**Kick-off: desktop dual-platform glue dispensing robot**

Our customers' assembly cells lay silicone and similar pastes on small housings by hand. The bead varies, and the operator stands idle while it is laid. We need a bench robot with one dispensing head and two work platforms, so that the operator reloads one fixture while the other is being glued. Volume is 300 machines a year.

**Work**
- Parts up to 140 x 200 mm in plan; the two fixtures may hold different parts.
- Working travel: 500 mm left to right, 300 mm front to back on each platform, 100 mm vertically.
- Load: 10 kg on each platform, 5 kg on the vertical axis.
- Speed: 500 mm/s horizontally, 250 mm/s vertically.
- Repeatability: 0.05 mm.

**Glue**
- Standard 300 ml cartridges, 49.6 mm diameter by 216 mm long, with an M15 x 1.5 outlet, pressed at up to 4 bar. Luer-lock needles.

**Site**
- Bench space 1,100 mm wide by 900 mm deep, under a shelf at 1,000 mm. This includes tubes, hand unit and every position of the axes.
- Mass no more than 75 kg, as it goes onto the bench with a small lift table.
- 230 V single-phase mains, with 400 W available to drives and controls. Shop air at 6 bar.
- Paste drips daily. It must not reach the guides.

**Operation and safety**
- A start control for each platform, and a hand-held unit for teaching.
- One emergency stop must cut the drives, shut off the glue, release the cartridge's pressure and hold the vertical axis with its load. Nothing may restart until the operator resets it.
- The electrics must be reachable for service without taking the axes apart.

Processes and suppliers are open. Please come back with a layout, the sizing of each axis and a frank list of weak points.

# The design

**What the brief turns into**

With 10 kg aboard, a platform moves about 14 kg. The head with 5 kg on its vertical axis moves about 15 kg. I set the ramps to 1 m/s². An axis then reaches 500 mm/s in 125 mm, so even the 300 mm travel has room to speed up and brake. A runaway of 15 kg at 500 mm/s carries 0.5 x 15 x 0.5² = 1.9 J into an end stop.

**1. Two tables move under a fixed gantry**

One wide table with both fixtures loses, because the fixture being reloaded would move with the one being glued. A gantry travelling over fixed nests would move some 26 kg of frame and head, and sweep over the operator's hands. Two separate tables move 14 kg each and come forward for reloading.

The needle stands 35 mm behind the tables' mid-travel. It therefore covers a whole 228 mm fixture plate, and at the front of the stroke the plate is 71 mm clear of it. The plates are 156 mm wide. The half-inch needle ends 1 mm above them at the bottom of the working stroke; one 7 mm longer would be 6 mm below their face.

**2. The cartridge lies down on the head**

The head's top is at 829 mm. A 217 mm barrel standing on it would reach 1,046 mm and hit the shelf. Lying in a split clamp, the cartridge brings the machine to 906 mm. Mounting it on the base would need a long paste line.

At 4 bar the piston's area gives 1,735 mm² x 0.4 N/mm² = 694 N, which the barrel's M56 x 1.5 caps take with under 1 N/mm² of shear in their threads. The barrel supports the plastic cartridge and holds no air itself.

**3. One belt drive serves all four axes**

A screw of 10 mm lead would have to turn at 3,000 rpm for 500 mm/s, where a stepper has little torque left. A 20-tooth, 3 mm pitch pulley moves 60 mm a turn, so the motor runs at 500 rpm. With 6,400 microsteps a turn, a step is 0.0094 mm.

| Axis | Needed | At speed | Peak |
|---|---|---|---|
| X | 15 N plus friction | 95 N | 195 N |
| Each Y | 14 N plus friction | 70 N | 125 N |
| Z | 66 N plus friction | 95 N | 125 N |

Z needs 49 N for the payload, 17 N for the slide and 7 N to accelerate, less the 7 N that its spring still gives at the top. X has a 1.9 N m motor and the others 1.2 N m. Belt strands are tensioned to 110 N on X and 70 N elsewhere, and none goes slack: on X and Y the thrust needed stays within that, and on Z the slack strand gives up at most about a third of the thrust.

A bearing beyond each drive pulley supports the shaft's tip and takes about two thirds of the belt's pull. The idler sits in a fork with a jack screw.

**4. Rails sized by overhang**

Every axis runs on size 15 profile rails with two blocks each, rated at 11.4 kN. X has two rails 58 mm apart. If all 150 N of the head hung at the needle, 194 mm ahead of the rail seat, the moment would be 29 N m, or about 250 N a block.

Each table has one rail under its middle. This leaves room beside it for the belt, but the fixture's inboard edge lies 103 mm from the rail, and a load there twists it.

**5. Paste stays outside**

Each Y unit is a trough under a 127 mm wide cover. The saddle passes below the cover and its ears rise round the edges, so there is no slot above the rail. Foam closes the gaps to the deck.

On Z, a sliding plate in an open front would let paste in. Instead a 16 mm hardened rod leaves the closed head through a ball bush and carries the valve.

**6. An aluminium frame, bolted face to face**

Side members, cross members, columns and beam hold about 5.9 dm³ of metal, or 16 kg in aluminium. The same sections in steel weigh 46 kg and would take the machine to about 90 kg.

The beam has a front channel for rails and belt and a closed rear cell for stiffness and cables. Its ends are milled to length and dowelled between the columns.

**7. Stopping safely**

Polyurethane buffers take the 1.9 J in about 5 mm, with some 800 N.

The stop button drops a relay that cuts the motor supply. It also cuts the coils of the glue valve, the air dump valve and the Z brake. The relay holds itself in, and only the reset button restores it.

The 2 N m brake holds 2 / 0.00955 = 209 N against 59 N of unbalanced load.

**Making 300 a year**

- Long constant sections (frame, console, Y beds, X and Y covers): extruded 6063, then sawn and machined. This volume repays dies, but not casting or moulding tools.
- Carriages, tables, head plates, split clamps and blocks: milled 6061. Tension forks: 7075.
- Floor, rear panel, Z cover, brackets and flags: laser-cut steel, bent where needed. Deck: laser-cut 5052.
- Fixture plates and the right nest's riser: routed phenolic laminate. Nests: acetal.
- Barrel caps, plug and spring posts: turned.
- Bought: rails, motors, belts, pulleys, bearings, drivers, 350 W and 50 W supplies, valves, regulators, cable chain and hand unit.

**Cables and hoses**

Three electrical leads, the brake lead and one air tube climb inside the left column, pass through the left end of the beam's rear cell and enter the cable chain. Two air tubes and the glue tube hang in free loops that take up the Z stroke.

With labels alone, the X and Y driver plugs would fit each other's sockets and, swapped, move the wrong table under the operator's hands. So each axis has coding pins in a place of its own, at the board, the driver and the motor alike.

**Assembly and service**

1. Bolt the side and cross members together and add the console.
2. Screw on floor and feet, then fit the supplies from behind and the other electrics from above.
3. Build the Y units on the bench, dowel them down, and add tables and fixtures.
4. Bolt on the left column, the beam with its X drive, and the right column; add the side regulator and the hand unit.
5. Mount the Z unit on the carriage's dowels. Slide the bottom plate over the rod, so that the rod centres the bush.
6. Lay the chain, close the head, and fit cartridge holder and valve.
7. Pull cables, then fit deck and rear panel. The home sensors' leads are the exception: they are plugged in before their covers go on.

For service the deck draws out backward. Its slots are open at the front, so the Y units stay in place.

**Check against the brief**

- Part area: met by the 156 x 228 mm plates, which lie wholly within needle reach. The first two nests take smaller parts; a 140 x 200 mm part needs a nest of its own.
- Travel: met; 506, 306 and 106 mm between buffers.
- Loads and speeds: met on thrust; friction, and the twist of the single Y rails under an off-centre load, are to be tested.
- Repeatability 0.05 mm: to be tested. I estimate 0.008 mm of give a newton at the needle at the nests' height, and about twice that at the bottom of the stroke, so 5 kg on the ramp gives 0.04 to 0.08 mm. That puts a bead off its path on the ramp, but by the same amount on every pass: a ramp that varied by a tenth would scatter it by 0.1 x 0.08 = 0.008 mm.
- Cartridge, 4 bar and Luer needle: met; the barrel is 50 x 217 mm inside, the adapter M15 x 1.5, the regulator goes to 4 bar and the valve's outlet is Luer.
- Bench space: met in work by the machine alone, open with the screens and curtains below; about 910 mm wide with the head at its left stop, 760 mm deep without the mains plug, and 906 mm high. Drawing out a cartridge takes a further 238 mm behind the barrel, nozzle included. That passes the 900 mm, so by a wall it must come out forward, with the front cap off.
- Mass: met by the machine alone; estimated at 60 kg, which leaves 15 kg for the screens, curtains and rod clamp below.
- Power: not shown; the supplies give up to 350 + 50 W, so with their losses they can draw more than the 400 W. The draw in work must be worked out, and the drivers' current set to suit.
- Air: met; the glue valve takes 4 to 6 bar.
- Drips: met by the covers' shape for drops from above; smears at the X cover's open slots and on the Z rod below its bush are to be tested.
- Start controls and hand unit: met; a start button for each table, and the pendant.
- Stop and reset: functions met while all parts are sound; missed after a fault, as two welded relay contacts keep the drives live and a broken belt lets Z fall. How long the drives run on from the motor supply's stored charge, how far X and Y then coast without brakes, and how far Z sinks while its brake sets, are to be tested.
- Service access: met where some 575 mm is free behind the machine for the deck. By a wall the bench leaves 140 mm, so the machine must be turned round first; whether the customers' cells allow that is open.

**Weak points**

- There are no encoders, so a lost step goes unnoticed until the next homing. How often the controller must home the axes is to be settled before release.
- On its lower buffer, 3 mm past the working stroke, Z takes the needle 2 mm below the fixture plates' face, and the nests stand higher still. So the controller's lower Z limit is set for each fixture and needle when the program is taught.
- One relay cuts the drives. If one of its two mains contacts welds, the other still cuts, but the fault goes unnoticed. If both weld, that is detected, but not backed up. A second relay in series must back it up, and reset must work only once both have dropped.
- The Z brake sits on the motor and holds through the belt. If the belt breaks, the axis falls. A spring-applied clamp, tripped by the stop and by a slack-belt switch, must catch the 66 N of slide and load plus its own weight; how far they drop first is to be tested. The Z rod has only 24 mm free above its bush when the slide is down, so the clamp must ride on the slide and grip a fixed rod of its own beside it.
- Tables and head are unguarded and can push with 125 N and 195 N, so the cell needs a risk assessment. Screens are needed, and a light curtain before each table that stops it and keeps the head away; their distance depends on the stopping time. At 1 m/s² that is 0.5 s, in which a hand at the 1.6 m/s that ISO 13855 sets beyond 0.5 m comes 0.8 m, more than the bench has before the tables. So the curtain must brake the table harder: 70 N stops 14 kg in 0.1 s, or 0.2 m of reach at the 2 m/s for short distances, plus the curtain's own delay.

**Open points**

- The model still lacks the second relay, rod clamp with belt switch, screens and curtains; each holds up its release. To be worked out are the power drawn in work; how often to home the axes; the reset circuit, for which both relays need a contact that closes only when they have dropped; the clamp's grip and its place beside the slide; and the curtains' distance, from the measured stopping time.

design.py (build123d, millimetres) builds the pieces and their assembly, and ends with product, the parts list, where each made piece names the folder of its shop programs. Its other words: bodies: what moves as one, the first standing still; joins: how the copies of a body hold; joints: a tree, each at 0 in the pose drawn; stops: copies that meet at the end of a range; loops: pins that close a linkage; couples: gears, screws, belts and cables; springs: their two ends; cables: drawn only; order: each copy with the way it comes from, and how far; show: about six seconds of the product at work; carries: the load of its use; yearly: how many are made in a year; spec: the ratings, loads, sizes and flows of such a product; drives: what moves each axis; tools: tool points with their payload. Part 1 of 4:

FILE: design.py
"""Desktop glue dispensing robot: a fixed gantry, one X-Z head and two Y tables, 500 x 300 x 300 x 100 mm."""
import math
from contextlib import contextmanager

from build123d import *


UP, DOWN, LEFT, RIGHT, FRONT, BACK = (0, 0, 1), (0, 0, -1), (-1, 0, 0), (1, 0, 0), (0, -1, 0), (0, 1, 0)
ORIGIN, SIDES = (0, 0, 0), (-1, 1)

# Screws: ISO 261 pitches, ISO 273 clearance holes, heads (diameter, height, key) of ISO 4762, 7380 and 10642
PITCH = {3: 0.5, 4: 0.7, 5: 0.8, 6: 1, 8: 1.25}
CLEAR = {3: 3.4, 4: 4.5, 5: 5.5, 6: 6.6, 8: 9}
COUNTERBORE = {4: 8, 5: 10, 6: 11}
CAP_HEAD = {3: (5.5, 3, 2.5), 4: (7, 4, 3), 5: (8.5, 5, 4), 6: (10, 6, 5)}
BUTTON_HEAD = {3: (5.7, 1.65, 2), 4: (7.6, 2.2, 2.5), 5: (9.5, 2.75, 3)}
SUNK_HEAD = {3: (6.72, 1.86, 2), 4: (8.96, 2.48, 2.5), 5: (11.2, 3.1, 3), 6: (13.44, 3.72, 4)}
WASHER_T, TOOTHED_T, LUG_T = 0.8, 0.5, 0.8  # for M4: plain and toothed washer, ring terminal
CLINCH = {3: (4.2, 6.3, 1.5), 4: (5.4, 7.9, 2)}  # clinch nuts: shank, body, height
PIPE_D, PIPE_PITCH, PIPE_CORE = 9.728, 0.907, 8.8  # ISO 228 G1/8
SHEET, BRACKET_T = 1.5, 3  # each is bent round an inner radius of its thickness
SEAT, SLIP = ({d: round(d + play, 2) for d in (4, 5, 6, 8)} for play in (-0.02, 0.02))  # reamed for ISO 2338 m6 pins: tight, and to slide on

# Base
FOOT_D, FOOT_H, FLOOR_T = 40, 20, 2
BASE_Z = FOOT_H + FLOOR_T
DECK_Z, DECK_T = 140, 4
BASE_H = DECK_Z - BASE_Z
BASE_X, BASE_L = 344, 575  # half the width over the side members, and their length
SIDE_W, SIDE_T, LEDGE = 36, 8, 14
INNER_X = BASE_X - SIDE_T
PANEL_X, PANEL_T, CAP_T = 339, 3, 11
SLOPE_TOP, SLOPE_FOOT = (-14, DECK_Z), (-60, 108)  # y, z
NOSE_Z, APRON_Y, APRON_Z = 82, -54, 78
PANEL_PORTS = [(-7, 135), (-54, 89), (-48, 28)]  # y, z
BUTTONS, BUTTON_X, STOP_X = ("start 1", "purge", "reset", "start 2"), (-126, 114, 168, 276), 222
SOCKET_X, ROCKER_X, CONTROL_Z, BUTTON_STROKE = -239, 229, 49, 2.5
DSUB_SCREWS, DSUB_HOLE, DSUB_SHELL, DSUB_CUT = (-12.5, 12.5), 3.1, (19.3, 10.7, 2.2), (20, 11.4, 2.2)  # IEC 60807-3, shell size E
ROCKER_CUT = (30.2, 22.2, 2.2)  # width, height, corner radius
FISH_Z = 60
FISH_HOLES = [(y, FISH_Z + z) for y in (-16, 16) for z in (-15, 15)]
CROSS_Y, CROSS_W, CROSS_H, CROSS_PORT = (50, 230, 430), 36, 32, (12, -18)
CROSS_WALL = 8
FEET = [(s * 320, y) for s in SIDES for y in (35, 535)]
FLOOR_SCREWS = [(s * 322, y) for s in SIDES for y in (110, 290, 470)]
LIP_SCREWS = [(x, -39) for x in (-170, 0, 170)]
DECK_SCREWS = [(s * 301, y) for s in SIDES for y in (90, 310, 525)]
DECK_POSTS = (-240, -80, 80, 240)  # x, on each cross member
REAR_SCREWS = [(s * (BASE_X - SIDE_T / 2), z) for s in SIDES for z in (34, 100)]
REAR_FLANGE, INLET_SCREWS = 32, (-20, 20)
INLET_AT, FAN_AT, SERIAL_AT = (270, 70), (40, 80), (-230, 70)  # x, z on the rear panel
GROMMET_D, AIR_HOLE = 10, (455, 60)  # y, z in the right side member

# Electrics on the floor (x, y) and their fixing holes. With the deck off, a driver reaches every screw and used terminal from above
MOTOR_SUPPLY_AT, MOTOR_SUPPLY, MOTOR_SUPPLY_HOLES = (249, 210), (115, 215), [(x, y) for x in (-25, 25) for y in (-75, 75)]
LOGIC_SUPPLY_AT, LOGIC_SUPPLY, LOGIC_SUPPLY_HOLES = (259, 386), (82, 99), [(0, -27.5), (0, 27.5)]
SUPPLY_PLATE_AT, SUPPLY_PLATE = (249, 275), (116, 378, 3)
SUPPLY_Z, SUPPLY_PLATE_SCREWS = BASE_Z + DECK_T, [(x, y) for x in (235, 283) for y in (94, 456)]
DRIVER_X, DRIVER_Y, DRIVER_H, DRIVER_HOLES = {"Z": -66, "Y1": -22, "X": 22, "Y2": 66}, 330, 76, [(0, -56), (0, 56)]
DRIVERS_AT = [(x, DRIVER_Y) for x in DRIVER_X.values()]
RELAY_AT, FUSES_AT, FILTER_AT, LUGS_L, LUG_HOLES, TAB_ROWS = (50, 490), (-50, 490), (258, 490), 70, [(-30, 0), (30, 0)], (20, 36)
FUSE_WAYS, FUSE_ROWS, FUSE_BASE_H = (-15, -5, 5, 15), {"fused": -24, "return": 12, "feed": 25}, 14
EARTH_BAR_AT, EARTH_BAR_HOLES, EARTH_WAYS, EARTH_WAY_H = (-46, 550), [(-39, 0), (39, 0)], range(-28, 29, 8), 8
DUMP_AT, DUMP_HOLES = (-259, 365), [(9, -17.5), (9, 17.5)]
CLINCH_NUTS = SUPPLY_PLATE_SCREWS + [(a + x, b + y) for places, fixing in ((DRIVERS_AT, DRIVER_HOLES), ([RELAY_AT, FUSES_AT, FILTER_AT], LUG_HOLES), ([EARTH_BAR_AT], EARTH_BAR_HOLES))
                                     for a, b in places for x, y in fixing]
BOARD_AT, BOARD_L, BOARD_W, BOARD_T, BOARD_LIFT = (0, 140), 180, 110, 1.6, 10
BOARD_HOLES = [(x, y) for x in (-85, 0, 85) for y in (-50, 50)]
BOARD_PLUGS = {"Z drive": (-71, 48), "Y1 drive": (-52, 48), "X drive": (-34, 48), "Y2 drive": (-16, 48),
               "valve": (14, 48), "brake": (28, 48), "dump": (42, 48), "relay": (59, 48), "fan": (74, 48), "supply": (81, 20), "pendant": (-80, -8), "serial": (-80, 12),
               "X home": (-70, -48), "Y1 home": (-54, -48), "Y2 home": (-38, -48), "Z home": (-22, -48),
               "start 1": (13, -48), "purge": (27, -48), "reset": (41, -48), "start 2": (55, -48), "stop": (69, -48)}
EARTH_AT, CONSOLE_EARTH, DECK_EARTH = (88, 548), (280, -39), (-20, 560)
REAR_EARTH, SIDE_EARTH = (150, 70), (520, 80)  # x, z on the rear panel; y, z on the right side member

# Gantry
COLUMN_W, COLUMN_D, COLUMN_Y, COLUMN_WALL = 28, 100, 470, 5
HOLLOW_W, HOLLOW_D = 20, COLUMN_D - 12  # inside a column
BEAM_Z, BEAM_H, BEAM_WALL = 558, 100, 3
BEAM_TOP = BEAM_Z + BEAM_H / 2
COLUMN_TOP = BEAM_TOP - SHEET
FOOT_BOLTS = [(y, z) for y in (488, 558) for z in (48, 115)]  # y, z
FOOT_DOWELS = [(520, 48), (520, 115)]
BEAM_BOLTS = [(y, BEAM_Z + s * 42) for y in (537, 558) for s in SIDES]
BEAM_DOWELS = [(528, BEAM_Z + s * 15) for s in SIDES]
DUCT_Y, DUCT_Z, DUCT_D, DUCT_X = 548, 80, 30, -306  # the cables' way through the left column and the beam
DUCT_CUT, MOTOR_CUT, MOTOR_CUT_X = (24, 28, 7), (112, 62, 7), 298  # openings in the beam
COLUMN_CAP_SCREWS = (-47, 47)
X_COVER_H, X_COVER_CROWN = 76, 9
X_COVER_SCREWS = [(s * 362, z) for s in SIDES for z in (-16, 16)]
CHAIN_PITCH, CHAIN_H, CHAIN_W = 24, 18, 40
CHAIN_BEND, CHAIN_LIMIT = 30, 36  # degrees at a pin: in the bow, and what the links allow
CHAIN_X, CHAIN_LYING, CHAIN_LINKS, CHAIN_STILL = -256, 25, 31, 14  # first pin; links on the beam, in all, and never lifted, which stand as rigid
CHAIN_MEET = 27  # the links beyond this one hang from the head
CHAIN_SCREWS, CHAIN_TIES = [(18, -8), (18, 8)], (3, 11)

# The belt drive that all four axes share. u runs toward the motor, v across, w up from the rail's seat
BED_T, RAIL_V, RAIL_W, RAIL_PITCH, RAIL_SINK = 8, 29, 15, 60, 5.3
SHOULDER_W, SHOULDER_H, RAIL_PINS = 3.5, 2, [(s * 90, RAIL_V + RAIL_W / 2 + 2) for s in SIDES]  # what a rail is pushed against: a milled shoulder, on Z two pins
BLOCK_U, BLOCK_H, BLOCK_HOLES, PLATE_T = 51, 28, 26, 8
MOTOR_SIDE, MOTOR_HOLES, MOTOR_PILOT, SHAFT_D, SHAFT_L = 56.4, 47.14, 38.1, 7.99, 35  # NEMA 23
MOTOR_L, BRAKE_L, MOTOR_PLUG, PLUG_INSET = {"X": 76, "Y": 56, "Z": 56}, 32, 42, 8
BELT_PITCH, BELT_W, BELT_MID, TEETH = 3, 15, 13, 20  # HTD 3M
PITCH_R = TEETH * BELT_PITCH / (2 * math.pi)
LAND_R, BACK_R, TOOTH_H = PITCH_R - 0.38, PITCH_R + 0.8, 1.15
PULLEY_L, FLANGE_D, BEARING_W, SHIM_T = 18, 22.5, 5, 0.5
PULLEY_W, PULLEY_TOP = BELT_MID - PULLEY_L / 2, BELT_MID + PULLEY_L / 2
STEADY_FOOT, STEADY_SEAT, STEADY_SINK, STEADY_SCREWS, BEARING_FLANGE = (12.5, 27.5), 15.99, 9, [(22, -5.5), (22, 5.5)], 1.1
STEADY_BEARING_W, STEADY_SHIM_T = PULLEY_TOP + 0.4, 0.2
STEADY_W, STEADY_TOP = STEADY_BEARING_W + BEARING_FLANGE, STEADY_BEARING_W + BEARING_W
ANCHOR_L, ANCHOR_BACK, ANCHOR_TEETH, ANCHOR_GROOVE, ANCHOR_SCREWS = 37, 7, 12, (2, 1.3), [(u, 0) for u in (-14.5, 0, 14.5)]
CLAMP_T, CLAMP_H, CLAMP_SCREWS = 3, 24.6, [(u, w) for u in (-9, 9) for w in (-9.2, 9.2)]
BUFFER_D, BUFFER_L, BUFFER_STUD, BUFFER_W = 15, 15, 6, 11  # a loaded axis at 500 mm/s brings 1.9 J, which squeezes a buffer 5 with 800 N
STOP_L, STOP_W, STOP_H, STOP_SCREWS = 18, 14, 18, [(-4.5, 0), (4.5, 0)]
FORK_W, FORK_NOSE, FORK_WALL, FORK_TOP, FORK_PIN, FORK_SEAT = 22, 8, (-21, -12.5), 27, 5.99, 5.97  # the pin is 6 g6: it slides in the bearings, and is tight in the fork
FORK_GAP = (PULLEY_W - SHIM_T, PULLEY_TOP + SHIM_T + 0.1)
SLIDER_T, SLIDER_TAIL, SLIDER_SLOT, SLIDER_SCREWS = 5, -33, 9, [(-27, -5.5), (-27, 5.5)]
JACK_U, JACK_L, JACK_W, JACK_H, JACK_SCREWS, KEY_HOLE = -40, 10, 20, 24, (-6.5, 6.5), 9  # a Y jack screw lies above the console, behind its end plate
SENSOR_V, SENSOR_LEAD, SENSOR_PLUG, SENSOR_SCREWS, FLAG_SCREWS = 58, 50, (-29, -3, 5), (-9.5, 9.5), [(-6, 47), (6, 47)]
TRAVEL = {"X": 506, "Y": 306, "Z": 106}  # buffer to buffer, 3 past each end of the working stroke
RAIL_L = {"X": 684, "Y": 480, "Z": 280}
RAIL_ROWS = {"X": (-RAIL_V, RAIL_V), "Y": (RAIL_V,), "Z": (RAIL_V,)}
MOTOR_U = {"X": 312, "Y": 226, "Z": 137}
IDLER_U = {"X": -294, "Y": -221, "Z": -94}
SENSOR_U = {"X": -310, "Y": -162, "Z": 62}
STOP_ENDS = {"X": (), "Y": SIDES, "Z": (1,)}  # ends with a stop block; X stops on the columns, and Z below on the bottom plate
STOP_U = {axis: (travel + ANCHOR_L + STOP_L) / 2 + BUFFER_L for axis, travel in TRAVEL.items()}
POSE = {"X": 243, "Y1": -104, "Y2": -92, "Z": 44}  # from the middle of each travel

# Y units, tables and fixtures
TABLE_X, Y_MID, Y_SEAT_Z = 160, 295, 124
Y_UNIT_L, Y_END_T, Y_COVER_W, Y_COVER_H = 556, 6, 127, 29  # the length
Y_BED_W, Y_BED_SCREW, Y_BED_DOWEL = 128, 57, 9
DECK_SLOT, Y_END_GAP, SEAL_T, END_SEAL_T, SEAL_H = 105, 0.8, 4, 8, 6  # deck and console squeeze the foam seals in the slots by a quarter
Y_BED_PORT, Y_COVER_PORT = (47.5, 7), (59.5, 25)  # x from the middle, z above the deck
CROSS_Z = Y_SEAT_Z - BED_T
SADDLE_W, SADDLE_L, SADDLE_H, EAR_W, BRIDGE_T = 146, 176, 20, 8, 12
EAR_SCREWS = [(s * (SADDLE_W - EAR_W) / 2, y) for s in SIDES for y in (-60, 60)]
TABLE_W, TABLE_L, TABLE_T, TABLE_GRID = 150, 170, 10, 25
TABLE_SCREWS = [(x, y) for x in (-50, 50) for y in (-37.5, 37.5)]
TABLE_SPARES = (-75, -25, 25)  # y of the screws in the grid's outer row
ROUND_PIN, SLOT_PIN, PIN_SLOT_L = (8, -62.5), (6, 62.5), 8  # diameter and y; they differ, so a fixture goes on one way only
BRIDGE_Z = Y_SEAT_Z + BLOCK_H + SADDLE_H
TABLE_Z = BRIDGE_Z + BRIDGE_T + TABLE_T
FIXTURE_W, FIXTURE_L, FIXTURE_T, FIXTURE_SHIFT = 156, 228, 10, 25
FIXTURE_Z = TABLE_Z + 2 * FIXTURE_T
SUBPLATE_SCREWS = [(x, y) for x in (-37.5, 37.5) for y in (-75, 75)]
FIXTURE_SCREWS = [(x, y) for x in (-63, 63) for y in (-85, 85)]
FIXTURE_SPARES, FIXTURE_EDGE_HOLES = [(-63, -98), (63, -98)], (-25, 25)
INSERT_D, INSERT_L, NEST_DOWELS = 6, 8, [(-28, -50), (28, 50)]
NEST_AT, NEST_W, NEST_L, NEST_H, NEST_WALL, NEST_FLOOR = (-4, -5), 80, 144, 65, 10, 36
NEST_SCREWS = [(x, y) for x in (-17, 17) for y in (-62, 62)]
NEST_END_SCREWS, NEST_SIDE_SCREWS = [(-25, 14), (25, 14)], [(-40, 9), (40, 9)]
NEST_BAR_W, NEST_BAR_L, NEST_BAR_H = 16, 112, 18
RISER_AT, RISER_W, RISER_L, RISER_H, RISER_T, TRAY_T = (-2, 14), 112, 192, 33, 10, 12
RISER_SCREW_Y, RISER_DOWEL_Y = (-62, 62), 20
TRAY_SCREWS = [(x, y) for x in (-48, 48) for y in (-76, -32, 52)]
TRAY_HOLES = [(s * x, y) for s in SIDES for x, y in ((48, 20), (45, 85))]

# Head
X_SEAT_Y, Z_SEAT_Y, Z_MID = 524, 449, 651
X_SENSOR_Y, X_SENSOR_LEAD = COLUMN_Y + 7, (COLUMN_Y + 11.5, BEAM_Z + 41)
CARRIAGE_L, CARRIAGE_H, ARM_L, ARM_T = 2 * (BASE_X - BUFFER_L) - TRAVEL["X"], 92, 64, 7
STRIKER_L, STRIKER_W, STRIKER_H = 40, 16, 18  # the carriage's lugs that meet the buffers
ARM_SCREWS = [(u, s * (CARRIAGE_H - ARM_T) / 2) for u in (-26, -14, 14) for s in SIDES]
ARM_DOWELS = [(0, s * (CARRIAGE_H - ARM_T) / 2) for s in SIDES]
X_FLAG_U, X_BUFFER = -48, (X_SEAT_Y - BLOCK_H - STRIKER_H / 2, BEAM_Z)
X_FLAG_SCREWS = [X_FLAG_U + u for u, _ in FLAG_SCREWS]
NEEDLE_X, HEAD_SHIFT = POSE["X"], 25
HEAD_X = NEEDLE_X + HEAD_SHIFT
HEAD_W, HEAD_FRONT, HEAD_CHAMFER, HEAD_BOTTOM, HEAD_TOP = 132, 335, 11, 501, 829
HEAD_IN = HEAD_W / 2 - SHEET
HEAD_BACK, HOOD_BACK, HOOD_BOTTOM = Z_SEAT_Y + BED_T, 552, 742
TOP_T, BOTTOM_T, EDGE_SCREWS = 10, 6, (-59, 20, 56)
COVER_SCREW_Z, COVER_TAIL_Y, HOOD_SCREWS = (530, 672, 753), 535, (-45, 45)
ROD_D, ROD_L, ROD_Y, ROD_Z = 16, 260, 385, 469
ROD_CLAMP_W, ROD_CLAMP_T, ROD_CAP_H, ROD_CLAMP_U, ROD_SCREWS = 40, 16, 15, (-22, 22), (-14, 14)
ROD_PINS = (ROD_CLAMP_T / 2, Z_MID + POSE["Z"] + ROD_CLAMP_U[1] - ROD_Z)  # from the rod's foot: in the valve arm and the upper saddle
BUSH_SCREWS = [(19 * math.cos(math.radians(a)), 19 * math.sin(math.radians(a))) for a in range(45, 360, 90)]  # flanged ball bush LMF16
Z_BUFFER_V, SLIDE_FOOT = -20, HEAD_BOTTOM + BOTTOM_T + BUFFER_L + TRAVEL["Z"] / 2 - Z_MID
Z_BUFFER = (RAIL_V - HEAD_SHIFT - Z_BUFFER_V, -BLOCK_H - PLATE_T / 2)
POST_V, POST_L, POST_GROOVE, POST_TOP_U, POST_SLIDE_U = -38, 18, 14, 157, -60
SPRING_D, SPRING_WIRE, SPRING_COILS, SPRING_FREE, POST_D, POST_THREAD = 10, 1, 90, 108, 8, 9.5
SPRING_L = POST_TOP_U - POSE["Z"] - POST_SLIDE_U - POST_D
SOLENOID_AT, SOLENOID_SCREWS = (248, 714), [(7, -20), (7, 20)]  # x, z
CHAIN_TOP_X = CHAIN_X + (CHAIN_LYING - 1) * CHAIN_PITCH
CHAIN_TOP_Z = BEAM_TOP + CHAIN_H / 2 + CHAIN_PITCH / math.tan(math.radians(CHAIN_BEND / 2))
CHAIN_BRACKET_AT, CHAIN_BRACKET_SCREWS = (CHAIN_TOP_X - 18, CHAIN_TOP_Z - CHAIN_H / 2), [(0, -17), (0, -31)]  # x, z

# Glue and air
VALVE_W, VALVE_Y, VALVE_Z, VALVE_TOP, VALVE_FOOT, VALVE_LIFT = 28, 330, 404, 69, -39, 0.5
VALVE_SCREWS, AIR_PORTS, GLUE_PORT = [(-8, 8), (8, 8)], (21, 57), -22
VALVE_PLATE_W, VALVE_PLATE_L, VALVE_PLATE_SCREWS = 32, 108, (-7, 7)
NEEDLE_Z, NEEDLE_L = 309, 33
BARREL_Z, BARREL_Y, BARREL_L, BARREL_D, BARREL_BORE = 870, 372, 217, 56, 50
BARREL_PITCH, BARREL_THREAD, BARREL_CAP_D, BARREL_CAP_L, BARREL_CAP_END = 1.5, 18, 62, 24, 8
BARREL_CAP_BREAK = 0.5  # chamfer at the open end
CARTRIDGE_L, CARTRIDGE_BORE, NOZZLE_L, ADAPTER_SOCKET, ADAPTER_L, NOZZLE_SEAL_T = 216, 47, 22, 13, 34, 1.5  # 300 ml cartridge
PLUG_FLANGE_D, PLUG_FLANGE_T, PLUG_SPIGOT_L, PLUG_STEM_D, PLUG_TOP, PLUG_THREAD = 53, 3, 10, 20, 15, 9
RING_GROOVE, CLIP_GROOVE = (43, -6.3, -3), (19, 11.3, 12.6)  # root, from, to: for an O-ring 42 x 2.5 and a DIN 471 circlip
YOKE_W, YOKE_T, YOKE_Y, YOKE_CAP_H, YOKE_SCREWS = 78, 30, 391, 36, (-33.5, 33.5)
REGULATOR_OUT, REGULATOR_NECK, REGULATOR_PORT = 37, 30, -23
BRACKET_LEG, BRACKET_W, BRACKET_SCREWS = 26, 50, (-18, 18)
HEAD_REGULATOR = (HEAD_X - HEAD_W / 2 - REGULATOR_OUT, 488, HEAD_TOP - TOP_T / 2 - BRACKET_LEG)
COVER_TOP_SCREWS = [*(HEAD_REGULATOR[1] + y for y in BRACKET_SCREWS), COVER_TAIL_Y]
SIDE_REGULATOR = (BASE_X + REGULATOR_OUT, 350, 133)
HOLDER_Y, HOLDER_Z, HOLDER_W, HOLDER_D, HOLDER_H = 520, 402, 94, 40, 53
HOLDER_FLANGE, HOLDER_LIP = 25, 12
HOLDER_SCREWS = [(y, z) for y in (-28, 28) for z in (-12, -41)]
PENDANT_T, PENDANT_GRIP, PENDANT_W, PENDANT_UP, PENDANT_DOWN = 30, 86, 122, 112, 106
PENDANT_X = BASE_X + COLUMN_W + 4 + PENDANT_T / 2


# Features. "way" is the outward normal of the face that a feature starts from.

def on(way, points, x_dir=None):
    return [Plane(point, x_dir=x_dir, z_dir=way).location for point in points]


def level(points, z, about=(0, 0)):
    return [(about[0] + x, about[1] + y, z) for x, y in points]


def square(pitch, u=0, v=0):
    return [(u + a * pitch / 2, v + b * pitch / 2) for a in SIDES for b in SIDES]


def block(xs, ys, zs, mode=Mode.ADD):
    """A box between limits; a single number is a width about zero."""
    spans = [sorted(s) if isinstance(s, tuple) else (-s / 2, s / 2) for s in (xs, ys, zs)]
    with Locations(tuple(low for low, _ in spans)):
        Box(*(high - low for low, high in spans), align=Align.MIN, mode=mode)


def boss(way, points, d, length):
    with Locations(*on(way, points)):
        Cylinder(d / 2, length, align=(Align.CENTER, Align.CENTER, Align.MIN))


def holes(way, points, d, depth):
    with Locations(*on(way, points)):
        Cylinder(d / 2, depth, align=(Align.CENTER, Align.CENTER, Align.MAX), mode=Mode.SUBTRACT)


def blind_threads(way, points, m, depth):
    holes(way, points, m, depth)
    holes(way, points, m - PITCH[m], depth + 3 * PITCH[m])


def counterbores(way, points, m, depth, sink):
    holes(way, points, CLEAR[m], depth)
    holes(way, points, COUNTERBORE[m], sink)


def countersinks(way, points, m, depth):
    rim = SUNK_HEAD[m][0] / 2
    holes(way, points, CLEAR[m], depth)
    with Locations(*on(way, points)):
        Cone(m / 2, rim, rim - m / 2, align=(Align.CENTER, Align.CENTER, Align.MAX), mode=Mode.SUBTRACT)


def outline(plane, points):
    """A closed outline; a third number rounds that corner."""
    turn = sum(a[0] * b[1] - a[1] * b[0] for a, b in zip(points, [*points[1:], points[0]]))
    with BuildSketch(plane) as sketch:
        Polygon(*[p[:2] for p in (points if turn > 0 else points[::-1])], align=None)
        for x, y, radius in (p for p in points if len(p) == 3):
            fillet(sketch.vertices().sort_by_distance((x, y, 0))[0], radius)
    return sketch.sketch


def mirrored(half):
    return [*half, *[(-p[0], *p[1:]) for p in reversed(half)]]


def pads(plane, centres, width, height, radius):
    with BuildSketch(plane) as sketch:
        with Locations(*centres):
            RectangleRounded(width, height, radius)
    return sketch.sketch


def slots(plane, centres, length, width, angle=0):
    with BuildSketch(plane) as sketch:
        with Locations(*centres):
            SlotOverall(length, width, rotation=angle)
    return sketch.sketch


def hexagon(z, flats):
    with BuildSketch(Plane.XY.offset(z)) as sketch:
        RegularPolygon(flats / 2, 6, major_radius=False)
    return sketch.sketch


def turned(profile, mode=Mode.ADD):
    """Revolves (radius, z) about z."""
    revolve(outline(Plane.XZ, profile), Axis.Z, mode=mode)


def folded(plane, line, thickness):
    """The section of a bent sheet: line is its outside, and every bend turns left."""
    points = [Vector(p) for p in line]
    normals = [(b - a).normalized().rotate(Axis.Z, 90) for a, b in zip(points, points[1:])]
    inner = [p + (a + b) * thickness / (1 + a.dot(b)) for p, a, b in zip(points, [normals[0], *normals], [*normals, normals[-1]])]
    faces = [[(p.X, p.Y, r) if 0 < k < len(line) - 1 else (p.X, p.Y) for k, p in enumerate(row)] for row, r in ((points, 2 * thickness), (inner, thickness))]
    return outline(plane, faces[0] + faces[1][::-1])


def rail_screws(axis):
    count = (RAIL_L[axis] - 20) // RAIL_PITCH + 1
    return [(k - (count - 1) / 2) * RAIL_PITCH for k in range(count)]


def block_screws(axis):
    return [p for v in RAIL_ROWS[axis] for s in SIDES for p in square(BLOCK_HOLES, s * BLOCK_U, v)]


def sensor_seat(axis):
    """The sensor's plug points away from the travel."""
    return Pos(SENSOR_U[axis], SENSOR_V) * Rot(Z=180 * (SENSOR_U[axis] > 0))


def lead_hole(axis):
    return tuple((sensor_seat(axis) * Pos(-SENSOR_LEAD, SENSOR_PLUG[1])).position)


def rail_shoulder(v):
    """In a bed's section, on the rail's outer side."""
    edge = v + math.copysign(RAIL_W / 2, v)
    back = edge + math.copysign(SHOULDER_W, v)
    return outline(Plane.XY, [(edge, 0), (back, 0), (back, SHOULDER_H), (edge, SHOULDER_H)])


def drive_seats(axis):
    """The holes of a bed for rails, NEMA 23 motor, shaft steady, stop blocks and tensioner."""
    idler, motor = (IDLER_U[axis], 0), [(MOTOR_U[axis], 0, -BED_T)]
    holes(UP, [(u, v, 0) for v in RAIL_ROWS[axis] for u in rail_screws(axis)], 4, BED_T)
    for s in STOP_ENDS[axis]:
        holes(UP, level(STOP_SCREWS, 0, (s * STOP_U[axis], 0)), 5, BED_T)
    holes(UP, level(SLIDER_SCREWS + [(JACK_U, v) for v in JACK_SCREWS], 0, idler), 4, BED_T)
    holes(UP, level(square(MOTOR_HOLES) + STEADY_SCREWS, 0, (MOTOR_U[axis], 0)), 4, BED_T)
    holes(DOWN, motor, 26, BED_T)
    holes(DOWN, motor, MOTOR_PILOT + 0.1, 2)
    if axis != "X":
        holes(UP, [(SENSOR_U[axis] + u, SENSOR_V, 0) for u in SENSOR_SCREWS], 3, BED_T)
        holes(UP, [lead_hole(axis)], GROMMET_D, BED_T)


def carriage_holes(axis):
    holes(DOWN, level(block_screws(axis) + ANCHOR_SCREWS, 0), CLEAR[4], PLATE_T)
    if axis != "X":
        holes(DOWN, level(FLAG_SCREWS, 0), 3, PLATE_T)


# Base

def side_section(side):
    """Extruded channel with a groove in its top and a ledge for the deck."""
    top, ledge = BASE_H, BASE_H - DECK_T
    points = [(0, 0, 1), (SIDE_W, 0), (SIDE_W, SIDE_T, 1), (SIDE_T, SIDE_T, 3), (SIDE_T, ledge - 6, 3), (SIDE_W + LEDGE, ledge - 6, 1), (SIDE_W + LEDGE, ledge),
              (SIDE_W, ledge), (SIDE_W, top), (22, top), (21, top - 2), (15, top - 2), (14, top), (0, top, 2)]
    return outline(Plane.XZ, [(-side * p[0], *p[1:]) for p in points])


def side_member(side):
    out = (side, 0, 0)
    wall = lambda points: [(0, y, z - BASE_Z) for y, z in points]
    own = lambda points, z: [(x - side * BASE_X, y, z) for x, y in points if x * side > 0]
    with BuildPart() as member:
        extrude(side_section(side), BASE_L, dir=BACK)
        countersinks(out, wall([(y + s * CROSS_PORT[0], CROSS_Z + CROSS_PORT[1]) for y in CROSS_Y for s in SIDES]), 6, SIDE_T)
        holes(out, wall(FOOT_BOLTS), 6, SIDE_T)
        holes(out, wall(FOOT_DOWELS), SEAT[5], SIDE_T)
        holes(out, wall(FISH_HOLES[2:]), 4, SIDE_T)
        holes(DOWN, own(FEET, 0), 8, SIDE_T)
        holes(DOWN, own(FLOOR_SCREWS, 0), 4, SIDE_T)
        holes(UP, own(DECK_SCREWS, BASE_H - DECK_T), 4, 6)
        blind_threads(BACK, [(x, BASE_L, z - BASE_Z) for x, z, _ in own(REAR_SCREWS, 0)], 4, 9)
        if side < 0:
            holes(out, wall([(DUCT_Y, DUCT_Z)]), DUCT_D, SIDE_T)
        else:
            holes(out, wall([AIR_HOLE]), GROMMET_D, SIDE_T)
            holes(out, wall([SIDE_EARTH]), 4, SIDE_T)
            holes(out, wall([(SIDE_REGULATOR[1] + y, SIDE_REGULATOR[2] + BRACKET_T - BRACKET_LEG) for y in BRACKET_SCREWS]), 4, SIDE_T)
    return member.part


def make_left_side_member():
    return side_member(-1)


def make_right_side_member():
    return side_member(1)


def cross_section():
    with BuildSketch(Plane.YZ) as section:
        with Locations((0, -CROSS_H / 2)):
            RectangleRounded(CROSS_W, CROSS_H, 1.5)
        with Locations((0, CROSS_PORT[1])):
            RectangleRounded(CROSS_W - 8, CROSS_H - 12, 2, mode=Mode.SUBTRACT)
            with GridLocations(2 * CROSS_PORT[0], 1, 2, 1):
                Circle(5.5)
    return section.sketch


def make_cross_member():
    with BuildPart() as member:
        extrude(cross_section(), INNER_X, both=True)
        for side in SIDES:
            blind_threads((side, 0, 0), [(side * INNER_X, s * CROSS_PORT[0], CROSS_PORT[1]) for s in SIDES], 6, 15)
        holes(UP, [(a * TABLE_X + b * Y_BED_SCREW, 0, 0) for a in SIDES for b in SIDES], 5, CROSS_WALL)
        holes(UP, [(s * TABLE_X + Y_BED_SCREW, Y_BED_DOWEL, 0) for s in SIDES], SEAT[5], CROSS_WALL)
        holes(UP, [(x, 0, 0) for x in DECK_POSTS], 4, CROSS_WALL)
    return member.part


PANEL_FACE = [(0, DECK_Z), (*SLOPE_TOP, 4), (*SLOPE_FOOT, 4), (SLOPE_FOOT[0], NOSE_Z, 3), (APRON_Y, APRON_Z, 2), (APRON_Y, BASE_Z, 1)]
SLOPE_WAY = tuple(Vector(0, SLOPE_FOOT[1] - SLOPE_TOP[1], SLOPE_TOP[0] - SLOPE_FOOT[0]).normalized())


def on_slope(x, height=0):
    return tuple(Vector(x, (SLOPE_TOP[0] + SLOPE_FOOT[0]) / 2, (SLOPE_TOP[1] + SLOPE_FOOT[1]) / 2) + Vector(SLOPE_WAY) * height)


def panel_section():
    """The extruded console: flat top, slope, nose, set-back apron, a lip for the floor and three screw bosses."""
    _, ny, nz = SLOPE_WAY
    nose, apron = SLOPE_FOOT[0] + PANEL_T, APRON_Y + PANEL_T
    inside = [(-34, BASE_Z), (-34, BASE_Z + 6, 1), (apron, BASE_Z + 6), (apron, NOSE_Z + 7), (nose, NOSE_Z + 7),
              (nose, SLOPE_FOOT[1] - PANEL_T * (1 + ny) / nz, 1), (SLOPE_TOP[0] - PANEL_T * (1 - nz) / ny, DECK_Z - PANEL_T, 1), (0, DECK_Z - PANEL_T)]
    shell = outline(Plane.XY, PANEL_FACE + inside)
    with BuildSketch(Plane.YZ) as section:
        add(shell)
        with Locations(*PANEL_PORTS):
            Circle(4.5)
    return section.sketch


def make_front_panel():
    apron = Plane.XZ.offset(-APRON_Y)
    with BuildPart() as panel:
        extrude(panel_section(), PANEL_X, both=True)
        holes(SLOPE_WAY, [on_slope(x) for x in BUTTON_X], 19.2, PANEL_T + 1)
        holes(SLOPE_WAY, [on_slope(STOP_X)], 22.3, PANEL_T + 1)  # IEC 60947-5-1, D22
        extrude(pads(apron, [(ROCKER_X, CONTROL_Z)], *ROCKER_CUT), -PANEL_T, mode=Mode.SUBTRACT)
        extrude(pads(apron, [(SOCKET_X, CONTROL_Z)], *DSUB_CUT), -PANEL_T, mode=Mode.SUBTRACT)
        holes(FRONT, [(SOCKET_X + x, APRON_Y, CONTROL_Z) for x in DSUB_SCREWS], 3, PANEL_T)
        holes(DOWN, level(LIP_SCREWS + [CONSOLE_EARTH], BASE_Z), 4, 6)
        for side in SIDES:
            blind_threads((side, 0, 0), [(side * PANEL_X, y, z) for y, z in PANEL_PORTS], 4, 12)
    return panel.part


def corner_cap(side):
    """Closes the console's end; its pad enters the console and lies flush with the side member's inside."""
    pad = side * (INNER_X - PANEL_X)
    with BuildPart() as cap:
        extrude(outline(Plane.YZ, [*PANEL_FACE[:4], (APRON_Y, APRON_Z, 6), PANEL_FACE[5], (0, BASE_Z)]), side * CAP_T)
        extrude(pads(Plane.YZ, [(-16, FISH_Z)], 24, 50, 4), pad)
        counterbores((side, 0, 0), [(side * CAP_T, y, z) for y, z in PANEL_PORTS], 4, CAP_T, 5)
        blind_threads((-side, 0, 0), [(pad, y, z) for y, z in FISH_HOLES[:2]], 4, 9)
    return cap.part


def make_left_corner_cap():
    return corner_cap(-1)


def make_right_corner_cap():
    return corner_cap(1)


def make_fish_plate():
    with BuildPart() as plate:
        extrude(pads(Plane.YZ, [(0, FISH_Z)], 50, 48, 3), CLAMP_T / 2, both=True)
        holes(RIGHT, [(CLAMP_T / 2, y, z) for y, z in FISH_HOLES], CLEAR[4], CLAMP_T)
    return plate.part


def make_deck():
    """Its slots are open at the front, so that it draws out backward and lays the electrics bare."""
    with BuildPart() as deck:
        block(2 * (BASE_X - SIDE_W) - 1, (0.5, BASE_L - 0.5), (0, DECK_T))
        extrude(pads(Plane.XY, [(s * TABLE_X, 0) for s in SIDES], DECK_SLOT, 2 * Y_UNIT_L, 1), DECK_T, mode=Mode.SUBTRACT)
        countersinks(UP, level(DECK_SCREWS + [DECK_EARTH], DECK_T), 4, DECK_T)
    return deck.part


def make_floor_pan():
    with BuildPart() as floor:
        extrude(pads(Plane.XY, [(0, (APRON_Y + BASE_L) / 2)], 2 * BASE_X - 2, BASE_L - APRON_Y - 2, 3), FLOOR_T)
        holes(DOWN, level(FEET, 0), CLEAR[8], FLOOR_T)
        holes(DOWN, level(FLOOR_SCREWS + LIP_SCREWS + [EARTH_AT], 0), CLEAR[4], FLOOR_T)
        holes(DOWN, level(BOARD_HOLES, 0, BOARD_AT), CLEAR[3], FLOOR_T)
        holes(DOWN, level(CLINCH_NUTS, 0), CLINCH[4][0], FLOOR_T)
        holes(DOWN, level(DUMP_HOLES, 0, DUMP_AT), CLINCH[3][0], FLOOR_T)
        extrude(slots(Plane.XY, [(12 * k, 30) for k in range(-7, 8)], 60, 4, 90), FLOOR_T, mode=Mode.SUBTRACT)  # air inlet
    return floor.part


def make_supply_plate():
    """Carries both supplies. It is undone from above and, with the filter off, slides out backward."""
    with BuildPart() as plate:
        extrude(pads(Plane.XY, [SUPPLY_PLATE_AT], *SUPPLY_PLATE), DECK_T)
        holes(DOWN, level(SUPPLY_PLATE_SCREWS, 0), CLEAR[4], DECK_T)
        countersinks(DOWN, level(MOTOR_SUPPLY_HOLES, 0, MOTOR_SUPPLY_AT), 4, DECK_T)
        countersinks(DOWN, level(LOGIC_SUPPLY_HOLES, 0, LOGIC_SUPPLY_AT), 3, DECK_T)
    return plate.part


REAR_PANEL_FOLD = Plane.YZ, [(SHEET, BASE_Z), (SHEET, DECK_Z + SHEET + 0.5), (SHEET - REAR_FLANGE, DECK_Z + SHEET + 0.5)], SHEET


def make_rear_panel():
    wall = lambda points, about=(0, 0): [(x, SHEET, z) for x, z, _ in level(points, 0, about)]
    with BuildPart() as panel:
        extrude(folded(*REAR_PANEL_FOLD), BASE_X, both=True)
        for side in SIDES:  # the flange covers the deck's rear edge only
            block((side * (BASE_X - SIDE_W), side * BASE_X), (-REAR_FLANGE, SHEET), (DECK_Z - 4, DECK_Z + 4), Mode.SUBTRACT)
        notch = REAR_FLANGE + Y_UNIT_L + 4 - BASE_L  # round the Y units
        extrude(pads(Plane.XY.offset(DECK_Z), [(s * TABLE_X, -REAR_FLANGE) for s in SIDES], Y_COVER_W + 3, 2 * notch, 1.5), 2 * SHEET, mode=Mode.SUBTRACT)
        holes(BACK, wall(REAR_SCREWS + [REAR_EARTH]) + wall(square(50), FAN_AT), CLEAR[4], SHEET)
        for k, length in zip(range(-3, 4), (32, 46, 52, 54, 52, 46, 32)):  # fan grille
            extrude(slots(Plane.XZ, [(FAN_AT[0] + 7 * k, FAN_AT[1])], length, 4, 90), -SHEET, mode=Mode.SUBTRACT)
        extrude(pads(Plane.XZ, [INLET_AT], 27.5, 32, 2), -SHEET, mode=Mode.SUBTRACT)  # IEC 60320 C14
        extrude(pads(Plane.XZ, [SERIAL_AT], *DSUB_CUT), -SHEET, mode=Mode.SUBTRACT)
        holes(BACK, wall([(x, 0) for x in INLET_SCREWS], INLET_AT), CLEAR[3], SHEET)
        holes(BACK, wall([(x, 0) for x in DSUB_SCREWS], SERIAL_AT), DSUB_HOLE, SHEET)
    return panel.part


def make_motion_board():
    with BuildPart() as board:
        block(BOARD_L, BOARD_W, (0, BOARD_T))
        holes(DOWN, level(BOARD_HOLES, 0), 3.2, BOARD_T)
    return board.part


# Pieces of every belt drive

def make_belt_anchor():
    """Stands inside the belt's loop; the belt's two ends butt on it, each with six teeth in its round grooves."""
    top, (width, depth) = BLOCK_H - BELT_MID, ANCHOR_GROOVE
    grooves = [((k - (ANCHOR_TEETH - 1) / 2) * BELT_PITCH, LAND_R) for k in range(ANCHOR_TEETH)]
    with BuildPart() as anchor:
        block(ANCHOR_L, (-ANCHOR_BACK, LAND_R), (-CLAMP_H / 2, top))
        extrude(slots(Plane.XY, grooves, 2 * depth, width, 90), top, both=True, mode=Mode.SUBTRACT)
        holes(BACK, [(u, LAND_R, w) for u, w in CLAMP_SCREWS], 3, LAND_R + ANCHOR_BACK)
        holes(BACK, [(u, LAND_R, w) for u, w in CLAMP_SCREWS], CLEAR[3], depth + 0.2)
        blind_threads(UP, level(ANCHOR_SCREWS, top), 4, 10)
        for s in SIDES:
            blind_threads((s, 0, 0), [(s * ANCHOR_L / 2, 0, BUFFER_W - BELT_MID)], 4, BUFFER_STUD + 2)
    return anchor.part


def make_belt_clamp():
    with BuildPart() as clamp:
        extrude(pads(Plane.XZ, [(0, 0)], ANCHOR_L, CLAMP_H, 2), -CLAMP_T)
        holes(FRONT, [(u, 0, w) for u, w in CLAMP_SCREWS], CLEAR[3], CLAMP_T)
    return clamp.part


def make_tension_slider():
    """A fork that holds the idler's pin at both ends, with a slotted tail for its lock screws."""
    with BuildPart() as slider:
        block((SLIDER_TAIL, FORK_NOSE), FORK_W, (0, SLIDER_T))
        block((FORK_WALL[0], FORK_NOSE), FORK_W, (0, FORK_TOP))
        block((FORK_WALL[1], FORK_NOSE), FORK_W, FORK_GAP, Mode.SUBTRACT)
        extrude(slots(Plane.XY, SLIDER_SCREWS, SLIDER_SLOT, CLEAR[4]), SLIDER_T, mode=Mode.SUBTRACT)
        holes(DOWN, [ORIGIN], FORK_SEAT, FORK_TOP)
        holes(LEFT, [(FORK_WALL[0], 0, JACK_W)], 4, FORK_WALL[1] - FORK_WALL[0])
    return slider.part


def make_jack_block():
    with BuildPart() as jack:
        block(JACK_L, FORK_W, (0, JACK_H))
        holes(DOWN, [(0, v, 0) for v in JACK_SCREWS], CLEAR[4], JACK_H)
        holes(LEFT, [(-JACK_L / 2, 0, JACK_W)], CLEAR[4], JACK_L)
    return jack.part


def make_shaft_steady():
    """Reaches over the drive pulley with an F688 bearing for the shaft's tip, which takes two thirds of the belt's pull.

    The bearing's flange lies under the arm, so arm and pulley shut it in; a shim keeps the pulley off the outer ring.
    """
    with BuildPart() as steady:
        block((-FORK_W / 2, STEADY_FOOT[1]), FORK_W, (STEADY_W, STEADY_TOP))
        block(STEADY_FOOT, FORK_W, (0, STEADY_W))
        holes(UP, [(0, 0, STEADY_TOP)], STEADY_SEAT, STEADY_TOP - STEADY_W)
        counterbores(UP, level(STEADY_SCREWS, STEADY_TOP), 4, STEADY_TOP, STEADY_SINK)
    return steady.part


def make_stop_block():
    with BuildPart() as stop:
        block(STOP_L, STOP_W, (0, STOP_H))
        holes(DOWN, level(STOP_SCREWS, 0), CLEAR[5], STOP_H)
    return stop.part


FLAG_FOLD = Plane.YZ, [(SHEET / 2, -21), (SHEET / 2, 0), (-16, 0)], SHEET


def make_home_flag():
    with BuildPart() as flag:
        extrude(folded(*FLAG_FOLD), 12, both=True)
        holes(UP, level(FLAG_SCREWS, 0, (0, -SENSOR_V)), CLEAR[3], SHEET)
    return flag.part


# Y units

def y_bed_section():
    """A trough that lies on the cross members; its walls rise through the deck."""
    x, w = Y_BED_PORT[0], DECK_Z + Y_BED_PORT[1] - Y_SEAT_Z
    half = [(Y_BED_W / 2, -BED_T), (Y_BED_W / 2, 0, 1), (x + 2, 0), (x + 2, w - 6), (x + 4, w - 4), (x + 4, w + 4, 1), (x - 4, w + 4, 1), (x - 4, w - 4), (x - 2, w - 6), (x - 2, 0, 1)]
    trough, shoulder = outline(Plane.XY, [(RAIL_V + p[0], *p[1:]) for p in mirrored(half)]), rail_shoulder(RAIL_V)
    with BuildSketch(Plane.YZ) as section:
        add([trough, shoulder])
    return section.sketch


Y_BED_DOWELS = [(y + Y_BED_DOWEL - Y_MID, RAIL_V - Y_BED_SCREW) for y in CROSS_Y[::2]]


def make_y_bed():
    ends = {-1: Y_END_T - Y_MID, 1: Y_UNIT_L - Y_END_T - Y_MID}
    with BuildPart() as bed:
        extrude(Pos(X=ends[-1]) * y_bed_section(), ends[1] - ends[-1])
        drive_seats("Y")
        holes(UP, [(y - Y_MID, RAIL_V + s * Y_BED_SCREW, 0) for y in CROSS_Y for s in SIDES], CLEAR[5], BED_T)
        holes(UP, level(Y_BED_DOWELS, 0), SLIP[5], BED_T)
        for end, u in ends.items():
            blind_threads((end, 0, 0), [(u, RAIL_V + s * Y_BED_PORT[0], DECK_Z + Y_BED_PORT[1] - Y_SEAT_Z) for s in SIDES], 4, 12)
    return bed.part


def y_cover_section():
    edge, top = Y_COVER_W / 2, Y_COVER_H
    return outline(Plane.XZ, mirrored([(edge, top, 1.5), (edge, top - 7.5, 1), (edge - 14, top - 7.5, 1), (edge - 16.5, top - 2.5, 2)]))


def make_y_cover():
    half = Y_UNIT_L / 2 - Y_END_T
    with BuildPart() as cover:
        extrude(y_cover_section(), half, both=True)
        for end in SIDES:
            blind_threads((0, end, 0), [(s * Y_COVER_PORT[0], end * half, Y_COVER_PORT[1]) for s in SIDES], 3, 8)
    return cover.part


def make_y_end_plate():
    with BuildPart() as plate:
        extrude(outline(Plane.XZ, mirrored([(Y_COVER_W / 2, Y_END_GAP), (Y_COVER_W / 2, Y_COVER_H, 1.5)])), -Y_END_T)
        for (x, z), m in ((Y_BED_PORT, 4), (Y_COVER_PORT, 3)):
            holes(FRONT, [(s * x, 0, z) for s in SIDES], CLEAR[m], Y_END_T)
    return plate.part


def make_y_saddle():
    """Passes under the cover; its ears rise round the cover's edges."""
    with BuildPart() as saddle:
        with Locations((0, RAIL_V, 0)):
            block(SADDLE_L, SADDLE_W, (0, SADDLE_H))
            block(SADDLE_L, SADDLE_W - 2 * EAR_W, (PLATE_T, SADDLE_H), Mode.SUBTRACT)
        carriage_holes("Y")
        blind_threads(UP, [(y, RAIL_V + x, SADDLE_H) for x, y in EAR_SCREWS], 4, 11)
    return saddle.part


def make_saddle_bridge():
    with BuildPart() as bridge:
        extrude(pads(Plane.XY, [(0, 0)], SADDLE_W, SADDLE_L, 1), BRIDGE_T)
        holes(DOWN, level(EAR_SCREWS, 0), CLEAR[4], BRIDGE_T)
        for side in SIDES:  # the screws' heads lie in open pockets
            extrude(pads(Plane.XY.offset(BRIDGE_T), [(x + side * 4, y) for x, y in EAR_SCREWS if x * side > 0], 18, 12, 4.5), -5, mode=Mode.SUBTRACT)
        holes(DOWN, level(TABLE_SCREWS, 0), 5, BRIDGE_T)
    return bridge.part


def make_table_plate():
    with BuildPart() as table:
        extrude(pads(Plane.XY, [(0, 0)], TABLE_W, TABLE_L, 2), TABLE_T)
        with GridLocations(TABLE_GRID, TABLE_GRID, 6, 7):  # M5
            Hole(2.5)
        counterbores(UP, level(TABLE_SCREWS, TABLE_T), 5, TABLE_T, 5.5)
        for d, y in (ROUND_PIN, SLOT_PIN):  # a pair of seats for either side of the machine
            holes(DOWN, [(s * FIXTURE_SHIFT, y, 0) for s in SIDES], SEAT[d], TABLE_T)
    return table.part


# Fixtures

def fixture_blank():
    """The table's pins pass through both layers of a fixture: one in a reamed hole, the other in a slot."""
    extrude(pads(Plane.XY, [(0, 0)], FIXTURE_W, FIXTURE_L, 4), FIXTURE_T)
    holes(DOWN, [(0, ROUND_PIN[1], 0)], SLIP[ROUND_PIN[0]], FIXTURE_T)
    extrude(slots(Plane.XY, [(0, SLOT_PIN[1])], PIN_SLOT_L, SLIP[SLOT_PIN[0]], 90), FIXTURE_T, mode=Mode.SUBTRACT)


def make_fixture_subplate():
    with BuildPart() as plate:
        fixture_blank()
        counterbores(UP, level(SUBPLATE_SCREWS, FIXTURE_T), 5, FIXTURE_T, 5.5)
        holes(DOWN, level(FIXTURE_SCREWS, 0), INSERT_D, FIXTURE_T)
    return plate.part


def make_left_fixture_plate():
    with BuildPart() as plate:
        fixture_blank()
        holes(DOWN, level(FIXTURE_SCREWS + FIXTURE_SPARES, 0), CLEAR[4], FIXTURE_T)
        holes(DOWN, level(NEST_SCREWS, 0, NEST_AT), 4, FIXTURE_T)
        holes(DOWN, level(NEST_DOWELS, 0, NEST_AT), SEAT[5], FIXTURE_T)
        blind_threads(FRONT, [(x, -FIXTURE_L / 2, FIXTURE_T / 2) for x in FIXTURE_EDGE_HOLES], 4, 10)
    return plate.part


RISER_SCREWS = [(s * (RISER_W - RISER_T) / 2, y) for s in SIDES for y in RISER_SCREW_Y]
RISER_DOWELS = [(s * (RISER_W - RISER_T) / 2, RISER_DOWEL_Y) for s in SIDES]


def make_right_fixture_plate():
    with BuildPart() as plate:
        fixture_blank()
        holes(DOWN, level(FIXTURE_SCREWS, 0), CLEAR[4], FIXTURE_T)
        holes(DOWN, level(RISER_SCREWS, 0, RISER_AT), 4, FIXTURE_T)
        holes(DOWN, level(RISER_DOWELS, 0, RISER_AT), SEAT[5], FIXTURE_T)
    return plate.part

def make_nest_core():
    """The floor of the left nest, with a rib between its two bays."""
    with BuildPart() as core:
        block(NEST_W, NEST_L, (0, NEST_FLOOR))
        block(NEST_WALL, NEST_L, (0, NEST_FLOOR + 12))
        holes(DOWN, level(NEST_SCREWS, 0), CLEAR[4], NEST_FLOOR)
        holes(DOWN, level(NEST_DOWELS, 0), SLIP[5], 10)
        for s in SIDES:
            blind_threads((0, s, 0), [(x, s * NEST_L / 2, z) for x, z in NEST_END_SCREWS], 4, 12)
            blind_threads((s, 0, 0), [(s * NEST_W / 2, y, z) for y, z in NEST_SIDE_SCREWS], 4, 11)
    return core.part


def make_nest_end():
    with BuildPart() as end:
        extrude(outline(Plane.XZ, mirrored([(NEST_W / 2, 0), (NEST_W / 2, NEST_H, 2)])), NEST_WALL)
        holes(BACK, [(x, 0, z) for x, z in NEST_END_SCREWS], CLEAR[4], NEST_WALL)
    return end.part


def make_nest_side():
    """A side wall of the left nest, with a row of notches along its top."""
    top, half = NEST_H - 4, NEST_L / 2 + NEST_WALL - 2
    with BuildPart() as side:
        extrude(outline(Plane.YZ, mirrored([(half, 0), (half, top, 3)])), NEST_WALL)
        extrude(pads(Plane.YZ, [(21 * k, top) for k in range(-3, 4)], 11, 12, 3.5), NEST_WALL, mode=Mode.SUBTRACT)
        holes(LEFT, [(0, y, z) for y, z in NEST_SIDE_SCREWS], CLEAR[4], NEST_WALL)
    return side.part


def make_nest_bar():
    with BuildPart() as bar:
        extrude(outline(Plane.YZ, mirrored([(NEST_BAR_L / 2, 0), (NEST_BAR_L / 2, NEST_BAR_H, 2)])), NEST_BAR_W)
        counterbores(RIGHT, [(NEST_BAR_W, y, z) for y, z in NEST_SIDE_SCREWS], 4, NEST_BAR_W, 5)
    return bar.part


def make_riser_wall():
    with BuildPart() as wall:
        block(RISER_T, RISER_L, (0, RISER_H))
        holes(DOWN, [(0, y, 0) for y in RISER_SCREW_Y], CLEAR[4], RISER_H)
        holes(DOWN, [(0, RISER_DOWEL_Y, 0)], SLIP[5], RISER_H)
    return wall.part


def make_riser_top():
    with BuildPart() as top:
        extrude(pads(Plane.XY, [(0, 0)], RISER_W + 2, RISER_L, 3), RISER_T)
        counterbores(UP, level(RISER_SCREWS, RISER_T), 4, RISER_T, 6)
        holes(DOWN, level(RISER_DOWELS, 0), SLIP[5], RISER_T)
        holes(DOWN, level(TRAY_SCREWS, 0), 4, RISER_T)
    return top.part


def make_nest_tray():
    """The right nest: three bays between ribs, and a finger notch at each end."""
    with BuildPart() as tray:
        extrude(pads(Plane.XY, [(0, 0)], RISER_W + 2, RISER_L, 8), TRAY_T)
        for y, length in ((-52, 44), (18, 80), (74, 16)):
            extrude(pads(Plane.XY.offset(3), [(0, y)], 78, length, 6), TRAY_T, mode=Mode.SUBTRACT)
        extrude(pads(Plane.XY, [(0, s * RISER_L / 2) for s in SIDES], 40, 18, 6), TRAY_T, mode=Mode.SUBTRACT)
        countersinks(UP, level(TRAY_SCREWS, TRAY_T), 4, TRAY_T)
        holes(DOWN, level(TRAY_HOLES, 0), CLEAR[4], TRAY_T)
    return tray.part


# Gantry

def column_section(side):
    with BuildSketch() as section:
        with Locations((side * COLUMN_W / 2, COLUMN_D / 2)):
            RectangleRounded(COLUMN_W, COLUMN_D, 1.5)
        with Locations((side * (COLUMN_WALL + HOLLOW_W / 2), COLUMN_D / 2)):
            RectangleRounded(HOLLOW_W, HOLLOW_D, 0.8, mode=Mode.SUBTRACT)
        with Locations(*[(x, y) for x in (0, side * COLUMN_W) for y in (28, 40)]):  # grooves down both flanks
            Rectangle(3, 1.6, mode=Mode.SUBTRACT)
    return section.sketch


def column(side):
    out, height = (side, 0, 0), COLUMN_TOP - BASE_Z
    flank = lambda points, x=COLUMN_W: [(side * x, y - COLUMN_Y, z - BASE_Z) for y, z in points]
    with BuildPart() as post:
        extrude(column_section(side), height)
        holes(out, flank(FOOT_BOLTS + BEAM_BOLTS), COUNTERBORE[6], 3)  # the bolts' heads pass the outer wall
        holes(out, flank(FOOT_BOLTS + BEAM_BOLTS, COLUMN_WALL), CLEAR[6], COLUMN_WALL)
        holes(out, flank(FOOT_DOWELS + BEAM_DOWELS), 5, COLUMN_W)
        holes(out, flank([X_BUFFER], COLUMN_WALL), 4, COLUMN_WALL)
        holes(FRONT, [(x - side * BASE_X, 0, BEAM_Z + z - BASE_Z) for x, z in X_COVER_SCREWS if x * side > 0], 4, 6)
        blind_threads(UP, [(side * COLUMN_W / 2, COLUMN_D / 2 + y, height) for y in COLUMN_CAP_SCREWS], 3, 8)
        if side < 0:
            holes(out, flank([(DUCT_Y, DUCT_Z), (DUCT_Y, BEAM_Z)], COLUMN_WALL), DUCT_D, COLUMN_WALL)
            holes(out, flank([X_SENSOR_LEAD], COLUMN_WALL), GROMMET_D, COLUMN_WALL)
            holes(out, flank([(X_SEAT_Y - JACK_W, BEAM_Z)]), KEY_HOLE, COLUMN_W)  # for the key of the X belt's jack screw
        else:
            holes(out, flank([(HOLDER_Y + y, HOLDER_Z + z) for y, z in HOLDER_SCREWS]), 3, 3)
    return post.part


def make_left_column():
    return column(-1)


def make_right_column():
    return column(1)


def make_column_cap():
    with BuildPart() as cap:
        extrude(pads(Plane.XY, [(0, 0)], COLUMN_W, COLUMN_D + 1, 1.5), SHEET)
        holes(DOWN, [(0, y, 0) for y in COLUMN_CAP_SCREWS], CLEAR[3], SHEET)
    return cap.part


def beam_section():
    """A channel, open to the front, for rails and belt; behind its web a closed cell for stiffness and the cables."""
    front, back, inside = X_SEAT_Y - COLUMN_Y, X_SEAT_Y - COLUMN_Y - COLUMN_D, BEAM_H - 2 * BEAM_WALL
    shoulders = [rail_shoulder(v) for v in RAIL_ROWS["X"]]
    with BuildSketch(Plane.YZ) as section:
        with Locations((0, back)):
            RectangleRounded(BEAM_H, COLUMN_D, 2, align=(Align.CENTER, Align.MIN))
        Rectangle(inside, front, align=(Align.CENTER, Align.MIN), mode=Mode.SUBTRACT)
        with Locations((0, -BED_T)):
            Rectangle(inside, -BED_T - back - BEAM_WALL, align=(Align.CENTER, Align.MAX), mode=Mode.SUBTRACT)
        with Locations(*[(z - BEAM_Z + math.copysign(1, z - BEAM_Z), X_SEAT_Y - y) for y, z in BEAM_BOLTS]):
            RectangleRounded(13, 11, 2)
        add(shoulders)
    return section.sketch


def make_x_beam():
    back = X_SEAT_Y - COLUMN_Y - COLUMN_D
    roof = lambda points: [(x, BEAM_H / 2, X_SEAT_Y - y) for x, y in points]
    with BuildPart() as beam:
        extrude(beam_section(), BASE_X, both=True)
        drive_seats("X")
        extrude(pads(Plane.XY.offset(back), [(MOTOR_CUT_X, 0)], *MOTOR_CUT), BEAM_WALL, mode=Mode.SUBTRACT)  # for the motor and its lead
        extrude(pads(Plane.XZ.offset(-BEAM_H / 2), [(DUCT_X, X_SEAT_Y - DUCT_Y)], *DUCT_CUT), 14, mode=Mode.SUBTRACT)
        holes(BACK, roof([(SENSOR_U["X"] + u, X_SENSOR_Y) for u in SENSOR_SCREWS]), CLEAR[3], BEAM_WALL)
        blind_threads(BACK, roof([(CHAIN_X - x, DUCT_Y + y) for x, y in CHAIN_SCREWS]), 3, 7)
        for s in SIDES:
            end = lambda points: [(s * BASE_X, z - BEAM_Z, X_SEAT_Y - y) for y, z in points]
            blind_threads((s, 0, 0), end(BEAM_BOLTS), 6, 14)
            holes((s, 0, 0), end(BEAM_DOWELS), SEAT[5], 8)
            with Locations(*on((s, 0, 0), end(BEAM_DOWELS))), Locations((0, 0, -8)):
                Cone(0, 2.4, 1.4, align=(Align.CENTER, Align.CENTER, Align.MAX), mode=Mode.SUBTRACT)
    return beam.part
